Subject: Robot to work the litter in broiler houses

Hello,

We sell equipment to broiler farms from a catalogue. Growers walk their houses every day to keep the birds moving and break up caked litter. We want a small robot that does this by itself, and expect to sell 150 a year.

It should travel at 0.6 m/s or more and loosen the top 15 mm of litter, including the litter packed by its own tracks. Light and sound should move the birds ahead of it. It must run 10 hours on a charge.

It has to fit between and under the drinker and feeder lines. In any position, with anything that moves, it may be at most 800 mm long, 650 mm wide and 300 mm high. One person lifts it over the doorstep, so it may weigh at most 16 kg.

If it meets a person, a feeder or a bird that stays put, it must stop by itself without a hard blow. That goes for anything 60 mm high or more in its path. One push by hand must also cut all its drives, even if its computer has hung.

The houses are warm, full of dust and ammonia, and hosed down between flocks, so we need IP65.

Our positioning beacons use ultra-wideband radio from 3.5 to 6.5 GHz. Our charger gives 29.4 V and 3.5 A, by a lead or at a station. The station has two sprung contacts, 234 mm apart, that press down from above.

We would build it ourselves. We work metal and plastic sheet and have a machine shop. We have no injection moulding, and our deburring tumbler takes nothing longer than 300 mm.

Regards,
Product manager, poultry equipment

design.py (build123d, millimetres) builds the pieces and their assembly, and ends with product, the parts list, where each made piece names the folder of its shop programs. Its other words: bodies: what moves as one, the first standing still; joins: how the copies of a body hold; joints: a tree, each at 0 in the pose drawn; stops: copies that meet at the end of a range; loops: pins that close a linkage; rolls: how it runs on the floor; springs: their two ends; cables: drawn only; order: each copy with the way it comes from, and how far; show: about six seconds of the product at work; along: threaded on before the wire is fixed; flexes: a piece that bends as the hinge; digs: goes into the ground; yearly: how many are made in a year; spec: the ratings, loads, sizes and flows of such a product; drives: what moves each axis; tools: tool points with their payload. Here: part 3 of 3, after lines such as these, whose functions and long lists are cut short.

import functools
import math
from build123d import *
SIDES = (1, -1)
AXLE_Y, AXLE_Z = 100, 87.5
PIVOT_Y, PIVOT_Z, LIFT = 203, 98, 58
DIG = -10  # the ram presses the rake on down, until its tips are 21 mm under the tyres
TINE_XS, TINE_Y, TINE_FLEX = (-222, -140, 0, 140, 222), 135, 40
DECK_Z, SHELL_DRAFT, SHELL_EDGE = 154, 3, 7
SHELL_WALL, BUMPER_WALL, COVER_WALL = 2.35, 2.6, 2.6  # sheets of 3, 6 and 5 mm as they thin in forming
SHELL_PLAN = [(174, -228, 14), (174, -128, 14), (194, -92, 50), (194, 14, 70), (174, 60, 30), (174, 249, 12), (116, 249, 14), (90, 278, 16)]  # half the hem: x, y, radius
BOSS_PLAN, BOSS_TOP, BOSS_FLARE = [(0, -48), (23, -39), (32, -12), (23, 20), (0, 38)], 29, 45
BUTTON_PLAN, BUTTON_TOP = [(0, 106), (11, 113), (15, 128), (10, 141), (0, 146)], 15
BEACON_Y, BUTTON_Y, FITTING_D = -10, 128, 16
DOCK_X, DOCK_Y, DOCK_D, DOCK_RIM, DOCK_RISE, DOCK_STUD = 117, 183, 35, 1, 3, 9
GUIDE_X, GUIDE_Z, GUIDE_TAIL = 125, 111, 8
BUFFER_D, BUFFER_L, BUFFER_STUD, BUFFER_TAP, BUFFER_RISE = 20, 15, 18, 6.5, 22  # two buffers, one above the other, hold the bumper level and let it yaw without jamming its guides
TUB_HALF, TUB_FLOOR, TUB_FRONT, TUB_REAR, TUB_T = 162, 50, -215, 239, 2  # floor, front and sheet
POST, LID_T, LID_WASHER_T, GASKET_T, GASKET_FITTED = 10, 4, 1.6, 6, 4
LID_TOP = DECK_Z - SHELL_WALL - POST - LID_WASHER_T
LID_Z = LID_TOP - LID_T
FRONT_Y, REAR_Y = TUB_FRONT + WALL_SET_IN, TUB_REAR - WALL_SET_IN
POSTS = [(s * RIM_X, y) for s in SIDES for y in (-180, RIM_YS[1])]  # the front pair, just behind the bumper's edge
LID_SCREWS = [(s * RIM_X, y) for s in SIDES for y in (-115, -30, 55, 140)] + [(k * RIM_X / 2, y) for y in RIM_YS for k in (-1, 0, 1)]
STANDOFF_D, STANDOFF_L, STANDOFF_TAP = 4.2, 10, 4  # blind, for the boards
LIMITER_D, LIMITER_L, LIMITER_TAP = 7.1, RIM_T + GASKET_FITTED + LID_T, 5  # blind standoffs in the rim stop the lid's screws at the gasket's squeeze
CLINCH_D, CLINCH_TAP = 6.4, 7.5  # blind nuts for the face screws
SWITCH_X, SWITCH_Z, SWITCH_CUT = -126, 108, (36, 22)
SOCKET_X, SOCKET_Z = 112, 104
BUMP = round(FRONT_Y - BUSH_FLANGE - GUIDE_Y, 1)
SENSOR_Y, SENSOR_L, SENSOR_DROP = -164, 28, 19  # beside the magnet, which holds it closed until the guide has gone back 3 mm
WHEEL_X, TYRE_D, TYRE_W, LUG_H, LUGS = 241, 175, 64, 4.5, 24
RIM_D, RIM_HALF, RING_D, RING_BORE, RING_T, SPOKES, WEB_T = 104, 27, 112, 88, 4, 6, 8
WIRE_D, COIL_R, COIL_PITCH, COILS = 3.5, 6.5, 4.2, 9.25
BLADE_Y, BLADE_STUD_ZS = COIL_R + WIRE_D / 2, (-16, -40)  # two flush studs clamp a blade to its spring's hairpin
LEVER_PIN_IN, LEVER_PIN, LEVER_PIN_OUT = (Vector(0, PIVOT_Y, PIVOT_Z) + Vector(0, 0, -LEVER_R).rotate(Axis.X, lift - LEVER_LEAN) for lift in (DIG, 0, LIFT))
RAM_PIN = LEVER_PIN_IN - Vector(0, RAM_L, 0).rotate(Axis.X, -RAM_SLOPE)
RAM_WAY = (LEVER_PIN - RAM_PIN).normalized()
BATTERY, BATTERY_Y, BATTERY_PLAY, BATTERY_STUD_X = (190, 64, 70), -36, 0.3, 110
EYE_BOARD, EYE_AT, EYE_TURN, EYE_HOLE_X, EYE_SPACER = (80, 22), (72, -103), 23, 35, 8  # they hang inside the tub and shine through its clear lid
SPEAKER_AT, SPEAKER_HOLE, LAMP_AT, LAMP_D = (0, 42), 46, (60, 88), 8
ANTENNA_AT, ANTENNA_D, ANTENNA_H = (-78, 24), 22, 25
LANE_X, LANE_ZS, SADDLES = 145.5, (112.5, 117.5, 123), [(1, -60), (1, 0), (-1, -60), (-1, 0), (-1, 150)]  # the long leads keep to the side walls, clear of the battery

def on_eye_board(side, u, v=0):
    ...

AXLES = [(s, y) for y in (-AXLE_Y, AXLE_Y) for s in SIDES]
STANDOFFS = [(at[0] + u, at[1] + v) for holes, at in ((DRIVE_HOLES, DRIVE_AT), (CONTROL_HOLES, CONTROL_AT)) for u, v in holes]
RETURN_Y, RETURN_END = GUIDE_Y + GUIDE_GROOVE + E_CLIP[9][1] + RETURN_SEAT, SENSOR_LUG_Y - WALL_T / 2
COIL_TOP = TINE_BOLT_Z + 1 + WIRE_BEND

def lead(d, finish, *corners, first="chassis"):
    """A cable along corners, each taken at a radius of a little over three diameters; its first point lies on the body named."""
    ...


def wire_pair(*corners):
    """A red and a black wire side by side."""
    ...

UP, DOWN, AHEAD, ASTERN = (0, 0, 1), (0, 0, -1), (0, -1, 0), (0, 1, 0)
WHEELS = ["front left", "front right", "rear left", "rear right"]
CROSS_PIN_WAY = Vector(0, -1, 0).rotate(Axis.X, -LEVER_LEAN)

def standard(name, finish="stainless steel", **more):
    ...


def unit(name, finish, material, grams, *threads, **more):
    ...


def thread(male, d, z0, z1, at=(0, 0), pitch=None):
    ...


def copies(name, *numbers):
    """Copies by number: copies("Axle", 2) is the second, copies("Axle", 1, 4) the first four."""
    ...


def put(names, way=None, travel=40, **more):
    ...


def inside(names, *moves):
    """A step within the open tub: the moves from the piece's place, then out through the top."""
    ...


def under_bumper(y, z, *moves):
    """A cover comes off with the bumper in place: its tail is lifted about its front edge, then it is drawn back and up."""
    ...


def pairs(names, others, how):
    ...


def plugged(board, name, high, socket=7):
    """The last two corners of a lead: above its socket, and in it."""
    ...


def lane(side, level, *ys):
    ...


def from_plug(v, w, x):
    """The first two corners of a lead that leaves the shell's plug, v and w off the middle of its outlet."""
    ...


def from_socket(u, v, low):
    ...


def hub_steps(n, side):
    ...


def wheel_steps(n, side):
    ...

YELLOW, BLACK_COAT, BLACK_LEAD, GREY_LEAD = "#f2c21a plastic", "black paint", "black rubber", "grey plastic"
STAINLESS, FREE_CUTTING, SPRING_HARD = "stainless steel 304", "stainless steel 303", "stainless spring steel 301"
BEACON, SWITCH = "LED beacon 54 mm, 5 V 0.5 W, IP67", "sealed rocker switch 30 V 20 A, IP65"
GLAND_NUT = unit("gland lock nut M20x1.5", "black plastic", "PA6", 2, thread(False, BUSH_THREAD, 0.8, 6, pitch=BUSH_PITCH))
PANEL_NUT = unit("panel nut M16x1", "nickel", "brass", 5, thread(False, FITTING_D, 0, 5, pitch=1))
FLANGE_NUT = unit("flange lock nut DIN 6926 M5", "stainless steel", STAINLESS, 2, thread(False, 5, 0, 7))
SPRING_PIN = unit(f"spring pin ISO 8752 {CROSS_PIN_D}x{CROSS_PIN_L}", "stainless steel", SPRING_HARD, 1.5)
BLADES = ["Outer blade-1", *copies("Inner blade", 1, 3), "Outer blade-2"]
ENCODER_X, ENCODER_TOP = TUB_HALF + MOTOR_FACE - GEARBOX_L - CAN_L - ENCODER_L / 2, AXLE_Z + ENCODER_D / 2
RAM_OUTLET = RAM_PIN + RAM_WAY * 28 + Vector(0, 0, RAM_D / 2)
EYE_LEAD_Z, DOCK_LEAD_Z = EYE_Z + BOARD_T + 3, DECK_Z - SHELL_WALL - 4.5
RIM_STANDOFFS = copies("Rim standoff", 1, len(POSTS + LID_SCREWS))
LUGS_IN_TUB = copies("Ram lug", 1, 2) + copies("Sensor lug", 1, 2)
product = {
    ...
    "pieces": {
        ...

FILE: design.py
        "Vent": unit("membrane vent M12x1.5, IP67", "grey plastic", "PA6", 3, thread(True, 12, 0, -10, pitch=1.5)),
        "Bumper sensor": unit("magnetic reed sensor M8x1, normally open, 30 V 0.25 A, IP67", "stainless steel", STAINLESS, 9, thread(True, 8, 0, SENSOR_L, pitch=1)),
        "Blue lamp": unit("LED panel indicator 8 mm, blue, 5 V 0.1 W, IP67", "blue plastic", "PC", 3, thread(True, LAMP_D, 0, -10, pitch=0.75)),
        "Green lamp": unit("LED panel indicator 8 mm, green, 5 V 0.1 W, IP67", "green plastic", "PC", 3, thread(True, LAMP_D, 0, -10, pitch=0.75)),
        "Loudspeaker": unit("waterproof loudspeaker 50 mm, 8 ohm 2 W", "black plastic", "ABS", 48),
        "Antenna": unit("UWB stub antenna for 3.5 to 6.5 GHz, panel mount M16, with coaxial lead and U.FL plug, IP67", "black plastic", "ASA", 16, thread(True, FITTING_D, 0, -11, pitch=1)),
        "Beacon base": unit(BEACON, "chrome", "ABS", 14, thread(True, FITTING_D, 0, -11, pitch=1)),
        "Beacon core": unit(BEACON, "black plastic", "PC", 2),
        "Beacon dome": unit(BEACON, "clear", "PC", 5),
        "Start button": unit("latching push button 16 mm, 30 V 2 A, IP67", "stainless steel", STAINLESS, 12, thread(True, FITTING_D, 0, -9, pitch=1)),
        "Shell socket": unit("panel socket M16, 6 poles, 30 V 5 A, IP67", "nickel", "brass", 14, thread(True, FITTING_D, 0, -11, pitch=1), thread(True, FITTING_D, 2, 9, pitch=0.75)),
        "Shell plug": unit("elbow plug M16, 6 poles, 30 V 5 A, IP67", "black plastic", "PA6", 18, thread(False, FITTING_D, 3, 9, pitch=0.75)),
        "Wire saddle": unit("self-adhesive wire saddle 19 mm", "white plastic", "PA6", 1),
        "Fitting nut": PANEL_NUT,
        "Shell socket nut": PANEL_NUT,
        "Antenna nut": PANEL_NUT,
        "Lamp nut": unit("panel nut M8x0.75", "nickel", "brass", 1.2, thread(False, LAMP_D, 0, 4, pitch=0.75)),
        "Bush nut": GLAND_NUT,
        "Socket nut": GLAND_NUT,
        "Ring terminal": unit("crimp ring terminal M5, 1.5 mm2", "tin", "copper", 1),
        "Shell post": unit("hexagon spacer M4x10, male and female", "stainless steel", STAINLESS, 4, thread(True, 4, 0, -6), thread(False, 4, POST, POST - 7)),
        "Eye spacer": unit("bonding standoff M3x8 on a 14 mm base", "stainless steel", STAINLESS, 2.6, thread(False, 3, EYE_SPACER, EYE_SPACER - STANDOFF_TAP)),
        "Standoff": unit("blind self-clinching standoff M3x10", "stainless steel", FREE_CUTTING, 0.9, thread(False, 3, STANDOFF_L, STANDOFF_L - STANDOFF_TAP)),
        "Rim standoff": unit("blind self-clinching standoff M4x12", "stainless steel", FREE_CUTTING, 3.2, thread(False, 4, LIMITER_L, LIMITER_L - LIMITER_TAP)),
        "Carrier nut": unit("blind self-clinching nut M5", "stainless steel", FREE_CUTTING, 2.8, thread(False, 5, -0.9, CLINCH_TAP)),
        "Cover stud": unit("bonding stud M5x10 on a 20 mm base", "stainless steel", STAINLESS, 4, thread(True, 5, 0, -10)),
        "Buffer": unit("rubber buffer 20 x 15, 40 Shore, M6 male and female", "black rubber", "rubber EPDM", 16, thread(True, 6, 0, BUFFER_STUD), thread(False, 6, -BUFFER_L, BUFFER_TAP - BUFFER_L)),  # its end plates and threads are steel
        "Clip bush": unit("slit polymer clip bush 12 x 14 for 3 mm sheet", "black plastic", "acetal (POM)", 0.5, flexible=True),
        "Ram pin": unit("grooved clevis pin 6x45", "stainless steel", FREE_CUTTING, 11),
        "Lip seal": unit("double-lip shaft seal 12x22x7", "black rubber", "rubber EPDM", 4),
        "Bore circlip": unit("circlip DIN 472 28x1.2", "stainless steel", SPRING_HARD, 2, flexible=True),
        "Axle circlip": unit("circlip DIN 471 12x1", "stainless steel", SPRING_HARD, 0.5, flexible=True),
        "Seal washer": unit("self-centring bonded seal washer M4, stainless ring with NBR lip", "stainless steel", STAINLESS, 0.3),
        "Handle washer": unit("self-centring bonded seal washer M5, stainless ring with NBR lip", "stainless steel", STAINLESS, 0.4),
        "Lid washer": unit("thick washer DIN 7349 M4", "stainless steel", STAINLESS, 1.2),
        "Tine nut": FLANGE_NUT,
        "Blade nut": FLANGE_NUT,
        "Cover nut": FLANGE_NUT,
        "Drive pin": SPRING_PIN,
        "Lever pin": SPRING_PIN,
        "Arm pin": SPRING_PIN,
        "Bearing outer ring": standard("BEARING 6001"),  # a sliding fit, held between the hub's shoulder, the spacer and the circlip
        "Bearing inner ring": standard("BEARING 6001"),
        "Inboard outer ring": standard("BEARING 6902"),
        "Inboard inner ring": standard("BEARING 6902"),
        "Hub O-ring": standard("ORING 56x1.5", "black rubber", material="rubber EPDM"),
        "Bush O-ring": standard("ORING 12x2", "black rubber", material="rubber EPDM"),
        "Flange O-ring": standard("ORING 23x1.5", "black rubber", material="rubber EPDM"),
        "Vent O-ring": standard("ORING 12.5x1.5", "black rubber", material="rubber EPDM"),
        "Bead screw": standard("ISO7380 M2.5x8", "blackened steel"),
        "Magnet": standard("MAGNET 8x5", "nickel"),
        **{name: standard(size) for size, names in {  # screws without a lock nut have a nylon locking patch
            "STUD M5x14": ["Battery stud", "Blade stud"], "STUD M6x8": ["Buffer stud"],
            "ISO4762 M3x10": ["Motor screw"], "ISO4762 M4x14": ["Hub screw"], "ISO4762 M5x14": ["Beam screw", "Tine screw"], "ISO4762 M6x20": ["Rod screw"],
            "ISO7380 M3x5": ["Board screw", "Eye screw"], "ISO7380 M4x6": ["Lid screw"], "ISO7380 M4x8": ["Shell screw"], "ISO7380 M5x12": ["Face screw", "Handle screw"],
            "ISO7040 M12": ["Wheel nut"], "ISO7040 M6": ["Buffer nut"], "ISO7040 M5": ["Beam nut", "Strap nut"],
            "ISO4035 M5": ["Contact nut"], "ISO4035 M8x1": ["Sensor nut"], "ISO4035 M12x1.5": ["Vent nut"], "ISO7089 M12": ["Wheel washer", "Spring washer"],
            "ISO7089 M4": ["Shell washer"], "DIN6799 9": ["Guide clip"], "DIN6799 5": ["Pin clip"]}.items() for name in names},
    },

    "bodies": {
        "chassis": [],
        **{f"{name} wheel": [f"{piece}-{n}" for piece in ("Axle", "Axle circlip", "Inboard inner ring", "Bearing inner ring", "Gearmotor shaft", "Drive hexagon", "Drive pin", "Wheel rim", "Tyre", "Outer bead ring", "Inner bead ring", "Wheel washer", "Wheel nut")]
           + copies("Bead screw", 2 * SPOKES * (n - 1) + 1, 2 * SPOKES * n) for n, name in enumerate(WHEELS, 1)},
        "tool": ["Lift shaft-1", "Lift lever-1", "Lever pin-1", "Left tool arm-1", "Right tool arm-1", "Tool beam-1", "Tool cover-1", *copies("Arm hub", 1, 2), *copies("Arm pin", 1, 2),
                 *(c for name in ("Beam screw", "Beam nut", "Cover stud", "Cover nut") for c in copies(name, 1, 4)), *(c for name in ("Tine spring", "Tine screw", "Tine nut") for c in copies(name, 1, 5))],
        **{f"tine {n}": [blade, *copies("Blade stud", 2 * n - 1, 2 * n), *copies("Blade nut", 2 * n - 1, 2 * n)] for n, blade in enumerate(BLADES, 1)},
        "ram": ["Ram body-1", "Ram pin-1", "Pin clip-1"],
        "ram rod": ["Ram rod-1", "Clevis pin-1", "Pin clip-2"],
        "bumper": ["Bumper-1", "Strip-1", "Bumper carrier-1", *copies("Face screw", 1, 6), *copies("Carrier nut", 1, 6), *(c for name in ("Buffer stud", "Buffer", "Buffer nut") for c in copies(name, 1, 4)),
                   *(c for name in ("Crosshead", "Rod screw", "Guide rod", "Magnet", "Guide clip", "Spring washer", "Return spring") for c in copies(name, 1, 2))],
    },
    "joins": [
        *pairs(["Front wall-1", "Rear wall-1", "Tub rim-1", *LUGS_IN_TUB], ["Tub-1"], "weld"),  # TIG, watertight; mandrels hold the lugs' holes in line with the walls'
        *pairs(copies("Ram lug", 1, 2), ["Rear wall-1"], "weld"),
        *pairs(copies("Clip bush", 1, 4), LUGS_IN_TUB, "snap"),
        *pairs(["Front wall-1", "Rear wall-1"], ["Tub rim-1"], "weld"),
        # Studs, standoffs and carrier nuts are clinched: their flush heads, and the undercuts into which the sheet flows, are not drawn
        *pairs(copies("Blade stud", 1, 10), [blade for blade in BLADES for _ in BLADE_STUD_ZS], "press"),  # the hardened grade, for stainless sheet
        *pairs(copies("Arm hub", 1, 2), ["Left tool arm-1", "Right tool arm-1"], "weld"),  # TIG; the pin's hole is drilled and the bore reamed afterwards
        *pairs(RIM_STANDOFFS, ["Tub rim-1"], "press"),
        *pairs(copies("Standoff", 1, len(STANDOFFS)) + copies("Battery stud", 1, 2), ["Tub-1"], "press"),  # before the tub is coated, so that the powder seals their heads
        *pairs(copies("Carrier nut", 1, 6) + copies("Buffer stud", 1, 4), ["Bumper carrier-1"], "press"),
        *pairs(copies("Inboard inner ring", 1, 4) + copies("Bearing inner ring", 1, 4), 2 * copies("Axle", 1, 4), "press"),
        *pairs(copies("Lip seal", 1, 4), copies("Hub housing", 1, 4), "press"),
        *pairs(copies("Drive pin", 1, 4), copies("Axle", 1, 4), "press"),  # spring pins are 4.4 mm free, but are drawn closed to their holes
        *pairs(["Lever pin-1", *copies("Arm pin", 1, 2)], ["Lift shaft-1"], "press"),
        *pairs(copies("Magnet", 1, 2), copies("Guide rod", 1, 2), "glue"),
        *pairs(["Left eye lens-1", "Right eye lens-1", "Left indicator lens-1", "Right indicator lens-1"], ["Shell-1"], "glue"),  # polyurethane
        *pairs(copies("Cover stud", 1, 4), ["Tool cover-1"], "glue"),  # methacrylate
        *pairs(["Beacon core-1", "Beacon dome-1"], ["Beacon base-1"], "glue"),  # potted by the beacon's maker
        *pairs(["Loudspeaker-1", *copies("Eye spacer", 1, 4)], ["Lid-1"], "glue"),  # methacrylate
        *pairs(copies("Wire saddle", 1, len(SADDLES)), ["Tub-1"], "glue"),  # self-adhesive
        ["Battery pad-1", "Battery tray-1", "glue"],  # self-adhesive
        ["Main switch-1", "Rear wall-1", "snap"],
    ],
    "joints": [
        *({"name": name, "type": "hinge", "on": "chassis", "moves": f"{name} wheel", "at": [s * WHEEL_X, y, AXLE_Z], "axis": [1, 0, 0]} for name, (s, y) in zip(WHEELS, AXLES)),
        {"name": "lift", "type": "hinge", "on": "chassis", "moves": "tool", "at": [0, PIVOT_Y, PIVOT_Z], "axis": [1, 0, 0], "range": [DIG, LIFT]},
        {"name": "ram swing", "type": "hinge", "on": "chassis", "moves": "ram", "at": list(RAM_PIN), "axis": [1, 0, 0]},
        {"name": "ram stroke", "type": "slide", "on": "ram", "moves": "ram rod", "at": list(LEVER_PIN), "axis": list(RAM_WAY)},
        *({"name": f"tine {n}", "type": "hinge", "on": "tool", "moves": f"tine {n}", "at": [x, PIVOT_Y + TINE_Y, PIVOT_Z + COIL_TOP - COILS * COIL_PITCH / 2], "axis": [1, 0, 0], "range": [0, TINE_FLEX], "flexes": f"Tine spring-{n}"}
          for n, x in enumerate(TINE_XS, 1)),  # no pin: the coil bends, by 20 degrees under 9 N at the tip, and gives to the sides and forward too
        {"name": "bump", "type": "slide", "on": "chassis", "moves": "bumper", "at": [GUIDE_X, FRONT_Y, GUIDE_Z], "axis": list(ASTERN), "range": [0, BUMP]},  # a hit at one end moves that guide further than the other, and the bumper yaws on its buffers
    ],
    "loops": [{"between": ["ram rod", "tool"], "at": list(LEVER_PIN), "axis": [1, 0, 0]}],
    "stops": [{"joint": "bump", "at": 0, "between": ["Guide clip-1", "Wall bush-3"]}, {"joint": "bump", "at": BUMP, "between": ["Crosshead-1", "Wall bush-3"]}],
    "springs": [{"copy": f"Return spring-{n}", "from": ["bumper", [s * GUIDE_X, RETURN_Y, GUIDE_Z]], "to": ["chassis", [s * GUIDE_X, RETURN_END, GUIDE_Z]]} for n, s in enumerate(SIDES, 1)],
    "drives": [
        *({"joint": name, "by": [f"Gearmotor-{n}", f"Gearmotor shaft-{n}"], "rated": 1.8, "peak": 4, "speed": 456} for n, name in enumerate(WHEELS, 1)),  # 76 rpm is 0.7 m/s
        {"joint": "lift", "by": ["Ram body-1", "Ram rod-1"], "rated": 8, "peak": 10, "speed": 20, "brake": True},  # 300 N on the lever at the ends of its swing; the brake is the screw, which locks itself
    ],
    "tools": [{"on": "Tool beam-1", "at": [0, PIVOT_Y + TINE_Y, PIVOT_Z], "payload_kg": 2}],  # caked litter on the rake, an estimate
    "rolls": {"along": list(AHEAD), "wheels": [[name, f"Tyre-{n}"] for n, name in enumerate(WHEELS, 1)]},
    "digs": BLADES,
    # Rails. Battery, 25.2 V (21 to 29.4), 1 A mean and 12 A peak: battery lead, 15 A fuse on the drive board, main switch; from there the 5 V converter, and through a 16 A relay the five bridges.
    #   5 V, 3 A, from the drive board's converter: encoders, potentiometer, and by the link cable the control board, amplifier and lamps; the eye boards behind a 1.5 A fuse, beacon and button behind one of 0.5 A,
    #   both of which reset themselves. 3.3 V, 0.3 A, from the control board's regulator.
    #   Charge, 29.4 V, 3.5 A: socket or dock contacts, a 100 V diode each, a transistor and a 5 A fuse on the control board, charge lead with thermistor wire, the battery's protection board.
    #   A comparator that the charger feeds lets the transistor conduct from 0 to 45 C only, with the main switch on or off; its hysteresis keeps the transistor fully on or fully off. The controller senses each input ahead of its diode, and does not drive while the cord is in.
    # Stop. The button on the shell latches: pressed in, it feeds the relay's coil; pressed again, or with its lead broken or unplugged, it cuts all five drives without the controller.
    #   The coil's other end is switched by the controller, which a watchdog resets if it hangs: the relay then drops too.
    # Each gearmotor and its encoder: one six-core lead to its own bridge (limited to 2.7 A), which also brakes it.
    # Ram: five cores, two to the fifth bridge (0.8 A) and three from its potentiometer, by which the controller sets the depth and sees a jam; its limit switches are inside it.
    # Bumper sensors: two cores each to the drive board, then the link cable to the controller; held closed at rest, so a hit, a lost magnet or a broken wire halts the drives.
    # Eye boards: three cores each, inside the tub. Beacon, button and dock contacts: by a service loop to the shell's plug, and from its socket to the control board.
    # Lamps and loudspeaker: two cores each to the control board's drivers. Antenna: a coaxial lead to the radio module. The lid's leads have slack, so that it can be lifted aside and unplugged.
    # Plugs on the drive board: battery XT30, main switch XT60, so that they cannot change places.
    # Plugs on the control board: loudspeaker JST XH, stop button JST ZH, lamps, beacon and eyes JST PH, charging JST VH; leads that can change places have the same pin-out.
    "cables": [
        lead(5, "red plastic", (-BATTERY[0] / 2, BATTERY_Y - 24, 114), (-118, BATTERY_Y - 24, 114), (-100, -128, 114), *plugged("drive", "battery", 114, 11)),
        lead(5, "red plastic", (SWITCH_X, REAR_Y - 23, SWITCH_Z + 5), (SWITCH_X, 195, SWITCH_Z + 5), *lane(-1, 2, 168, -95), *plugged("drive", "switch", 123, 16)),
        *(lead(4, BLACK_LEAD, (s * ENCODER_X, -AXLE_Y, ENCODER_TOP), (s * ENCODER_X, -AXLE_Y, 121), *plugged("drive", name, 121)) for s, name in zip(SIDES, WHEELS)),
        *(lead(4, BLACK_LEAD, (s * ENCODER_X, AXLE_Y, ENCODER_TOP), (s * ENCODER_X, AXLE_Y, 120), *lane(s, 0, AXLE_Y, -82), (s * 115, -98, 109), *plugged("drive", name, 109)) for s, name in zip(SIDES, WHEELS[2:])),
        lead(4, BLACK_LEAD, RAM_OUTLET, (0, RAM_OUTLET.Y, 106), (-100, RAM_OUTLET.Y, 106), *lane(-1, 1, 45, -80), (-105, -108, 120), (-60, -150, 120), *plugged("drive", "ram", 112), first="ram"),
        lead(6, GREY_LEAD, *plugged("control", "link", 118, 9)[::-1], *lane(1, 2, 10, -90), *plugged("drive", "link", 123, 9)),
        *(lead(2.5, BLACK_LEAD, *((s * x, y, GUIDE_Z - SENSOR_DROP) for x, y in ((GUIDE_X, SENSOR_Y), (GUIDE_X, -182), (100, -182))), *plugged("drive", name, 88, 6)) for s, name in zip(SIDES, ("left sensor", "right sensor"))),
        lead(4, "red plastic", (SOCKET_X, REAR_Y - 19, SOCKET_Z + 4), (SOCKET_X, 185, SOCKET_Z + 4), (SOCKET_X, 150, 122), *plugged("control", "socket", 122)),
        lead(4, "red plastic", (BATTERY[0] / 2, BATTERY_Y + 24, 108), (137, BATTERY_Y + 24, 108), (137, 22, 100), *plugged("control", "battery", 96)),
        *wire_pair((SPEAKER_AT[0] - 11, SPEAKER_AT[1], LID_TOP - 13), (-55, SPEAKER_AT[1], LID_TOP - 13), (-55, 64, 114), (10, 64, 114), *plugged("control", "speaker", 92, 6)),
        *wire_pair((*LAMP_AT, LID_TOP - 14), (*LAMP_AT, 112), (-10, 80, 112), (-10, 73, 124), *plugged("control", "left lamp", 124, 6)),
        *wire_pair((-LAMP_AT[0], LAMP_AT[1], LID_TOP - 14), (-LAMP_AT[0], LAMP_AT[1], 112), (-90, 84, 112), (-90, 69, 108), *plugged("control", "right lamp", 108, 6)),
        *(lead(4, GREY_LEAD, *((*on_eye_board(s, 0, v), EYE_LEAD_Z) for v in (11, 35)), *loop, *plugged("control", name, EYE_LEAD_Z, 6))
          for s, name, loop in zip(SIDES, ("left eye", "right eye"), ([(120, -62, EYE_LEAD_Z), (120, -25, EYE_LEAD_Z)], []))),
        lead(1.8, BLACK_LEAD, (*ANTENNA_AT, LID_TOP - 14), (*ANTENNA_AT, 96), (-113, ANTENNA_AT[1], 96), (-113, 40, 96), *plugged("control", "antenna", 96, 3)),
        lead(2.5, BLACK_LEAD, *from_plug(-2.5, 1.5, 5), (85, -25, 155), (70, -48, 155), (0, -42, 160), (0, BEACON_Y, 160), (0, BEACON_Y, DECK_Z + BOSS_TOP - 11)),
        lead(2.5, BLACK_LEAD, *from_plug(2.5, 1.5, 5), (85, 16, 157), (80, 55, 157), (0, 85, DECK_Z + BUTTON_TOP - 13), (0, BUTTON_Y - FITTING_D / 2 + 1, DECK_Z + BUTTON_TOP - 13)),
        lead(3, "red plastic", *from_plug(-1.7, -2.5, 5), (60, 0, 146), (125, 0, 146), (135, 70, 146), (DOCK_X, 130, DOCK_LEAD_Z), (DOCK_X, DOCK_Y - 15, DOCK_LEAD_Z)),
        lead(3, BLACK_LEAD, *from_plug(1.7, -2.5, 5), (45, 30, 146), (35, 78, 146), (-DOCK_X, 62, 146), (-DOCK_X, 130, DOCK_LEAD_Z), (-DOCK_X, DOCK_Y - 15, DOCK_LEAD_Z)),
        lead(2.5, BLACK_LEAD, *from_socket(2, -3, 111), (100, 30, 111), (100, 52, 111), (67, 52, 111), *plugged("control", "beacon", 111, 6)),
        lead(2.5, BLACK_LEAD, *from_socket(3, 1, 116), (110, 36, 116), (110, 58, 116), (76, 58, 116), *plugged("control", "button", 116, 6)),
        lead(4, "red plastic", *from_socket(-2, 2, 104), (25, 50, 104), (88, 50, 104), *plugged("control", "dock", 104)),
    ],
    "order": [
        put("Tub-1"), put(LUGS_IN_TUB, UP, 100), put("Front wall-1", AHEAD, 20), put("Rear wall-1", ASTERN, 20),
        {"group": "rim", "steps": [put("Tub rim-1"), put(RIM_STANDOFFS, DOWN, 20)]}, put("@rim", UP, 20), put(copies("Standoff", 1, len(STANDOFFS)) + copies("Battery stud", 1, 2), DOWN, 20),
        put("Handle-1", ASTERN, 20), inside(copies("Handle washer", 1, 4), (0, -30, 0)), inside(copies("Handle screw", 1, 4), (0, -30, 0)),
        {"group": "switch", "steps": [put(["Main switch-1", "Switch rocker-1"]), put("Switch seal-1", AHEAD, 30)]}, put("@switch", ASTERN, 30),
        {"group": "socket", "steps": [put("Charge socket-1"), put("Flange O-ring-5", AHEAD, 25)]}, {"group": "vent", "steps": [put("Vent-1"), put("Vent O-ring-1", AHEAD, 15)]},
        put("@socket", ASTERN, 30), put("@vent", ASTERN, 30), inside(["Socket nut-1", "Vent nut-1"], (0, -25, 0)),
        *(inside(f"Clip bush-{n}", way) for n, way in enumerate([(10, 0, 0), (-10, 0, 0), (0, -10, 0), (0, -10, 0)], 1)),
        *(step for n, way in enumerate([(1, 0, 0), (-1, 0, 0), AHEAD, AHEAD], 1) for step in (
            {"group": f"bush {n}", "steps": [put(f"Wall bush-{n}"), put(f"Bush O-ring-{n}", way, 10), put(f"Flange O-ring-{n}", [-v for v in way], 20)]}, put(f"@bush {n}", way, 20), inside(f"Bush nut-{n}", [-20 * v for v in way]))),
        inside(copies("Bumper sensor", 1, 2), (0, 24, 0)), inside(["Sensor nut-1", "Sensor nut-3"], (0, 14, 0)), inside(["Sensor nut-2", "Sensor nut-4"], (0, -20, 0)),
        *(step for n, (side, _) in enumerate(AXLES, 1) for step in hub_steps(n, side)),
        {"group": "lift ram", "steps": [put(["Ram body-1", "Ram rod-1"]), put("Lift lever-1", ASTERN, 30), put("Clevis pin-1", (-1, 0, 0), 30), put("Pin clip-2", UP, 15)]},
        put("@lift ram", UP, 100), inside("Ram pin-1", (-50, 0, 0)), put("Pin clip-1", UP, 80), put("Lift shaft-1", (1, 0, 0), 380), inside("Lever pin-1", CROSS_PIN_WAY * 30),
        *({"group": f"guide {n}", "steps": [put(f"Guide rod-{n}"), put(f"Magnet-{n}", ASTERN, 10), put(f"Crosshead-{n}", AHEAD, 10), put(f"Rod screw-{n}", AHEAD, 25)]} for n in (1, 2)),
        {"group": "carrier", "steps": [put("Bumper carrier-1"), put(copies("Carrier nut", 1, 6), ASTERN, 35), put(copies("Buffer stud", 1, 4), AHEAD, 15), put(copies("Buffer", 1, 4), ASTERN, 35),
                                       put("@guide 1", ASTERN), put("@guide 2", ASTERN), put(copies("Buffer nut", 1, 4), ASTERN, 130)]},
        put(copies("Return spring", 1, 2), UP, 60), *(inside(f"Spring washer-{n}", (-30 * s, 0, 0), (0, 10, 0)) for n, s in enumerate(SIDES, 1)),
        put("@carrier", AHEAD, 100), *(inside(f"Guide clip-{n}", (-25 * s, 0, 0), (0, 10, 0)) for n, s in enumerate(SIDES, 1)),
        *(inside(f"Wire saddle-{n}", (-25 * s, 0, 0)) for n, (s, _) in enumerate(SADDLES, 1)),
        put("Gasket-1", UP, 15), put("Strip-1", AHEAD, 20), put("Bumper-1", AHEAD, 115), put(copies("Face screw", 1, 6), AHEAD, 15),
        put(["Drive board-1", "Control board-1"], UP, 120), put(copies("Board screw", 1, len(STANDOFFS)), UP, 120),
        put("Battery tray-1", UP, 100), put("Battery pad-1", UP, 100), put("Battery-1", UP, 100), put("Battery strap-1", UP, 100), put(copies("Strap nut", 1, 2), UP, 90),
        *(step for n, (name, s) in enumerate(zip(("Left", "Right"), SIDES), 1) for step in (
            {"group": f"arm {n}", "steps": [put(f"{name} tool arm-1"), put(f"Arm hub-{n}", (s, 0, 0), 10)]}, put(f"@arm {n}", (s, 0, 0), 20), put(f"Arm pin-{n}", CROSS_PIN_WAY, 30))),
        *({"group": f"tine {n}", "steps": [put(blade), put(copies("Blade stud", 2 * n - 1, 2 * n), ASTERN, 15), put(f"Tine spring-{n}", AHEAD, 30), put(copies("Blade nut", 2 * n - 1, 2 * n), AHEAD, 30)]}
          for n, blade in enumerate(BLADES, 1)),
        {"group": "rake", "steps": [put("Tool beam-1"), *(put(f"@tine {n}", ASTERN) for n in range(1, 6)),
                                    *(put(f"Tine nut-{n}", path=[[0, 2, 0], [0, 0, -16], [-25 if x > 0 else 25, 0, 0]]) for n, x in enumerate(TINE_XS, 1)), put(copies("Tine screw", 1, 5), AHEAD, 20)]},
        put("@rake", ASTERN), put(copies("Beam screw", 1, 4), ASTERN, 15), put(copies("Beam nut", 1, 4), AHEAD, 12),
        {"group": "cover", "steps": [put("Tool cover-1"), put(copies("Cover stud", 1, 4), DOWN, 60)]}, put("@cover", UP, 60), put(copies("Cover nut", 1, 4), DOWN, 15),
        *(step for n, (side, _) in enumerate(AXLES, 1) for step in wheel_steps(n, side)),
        {"group": "lid", "steps": [put("Lid-1"), put("Loudspeaker-1", UP, 25), put(["Blue lamp-1", "Green lamp-1", "Shell socket-1", "Antenna-1"], UP, 20), put([*copies("Lamp nut", 1, 2), "Shell socket nut-1", "Antenna nut-1"], DOWN, 20),
                                   put(copies("Eye spacer", 1, 4), DOWN, 15), put(copies("Eye board", 1, 2), DOWN, 15), put(copies("Eye screw", 1, 4), DOWN, 15)]},
        put("@lid", **under_bumper(TUB_FRONT, LID_Z, [0, 0, 5], [0, 32, 0])), put(copies("Lid washer", 1, len(POSTS + LID_SCREWS)), UP, 5), put(copies("Lid screw", 1, len(LID_SCREWS)) + copies("Shell post", 1, 4), UP, 8), put("Shell plug-1", UP, 20),
        {"group": "shell", "steps": [put("Shell-1"), put(["Left eye lens-1", "Right eye lens-1", "Left indicator lens-1", "Right indicator lens-1"], DOWN, 70), put(["Beacon base-1", "Beacon core-1", "Beacon dome-1"], UP, 20),
                                     put(["Start button-1", *copies("Dock contact", 1, 2)], UP, 20), put(copies("Fitting nut", 1, 2) + copies("Contact nut", 1, 2), DOWN, 20), put(copies("Ring terminal", 1, 2), DOWN, 20), put(copies("Contact nut", 3, 4), DOWN, 15)]},
        put("@shell", **under_bumper(SHELL_PLAN[0][1] + 2, DECK_Z - SHELL_WALL, [0, 39.5, 3.5])), put(copies("Shell washer", 1, 4), UP, 10), put(copies("Shell screw", 1, 4), UP, 15),
    ],
    "show": [
        {"light": True, "seconds": 0.2},
        {"move": {"lift": DIG}, "seconds": 0.5},
        {"move": {"roll": 450, **{f"tine {n}": flex for n, flex in enumerate((10, 16, 13, 18, 9), 1)}}, "seconds": 1.8},
        {"move": {"bump": BUMP, **{f"tine {n}": 0 for n in range(1, 6)}}, "seconds": 0.4},
        {"move": {"lift": LIFT}, "seconds": 1.4},
        {"move": {"roll": 0, "bump": 0}, "seconds": 1.3},
        {"move": {"lift": 0}, "seconds": 1},
    ],
    "spec": {"grams": 14000, "volts": 25.2, "watts": 26, "run_hours": 10, "ip": 65},
}
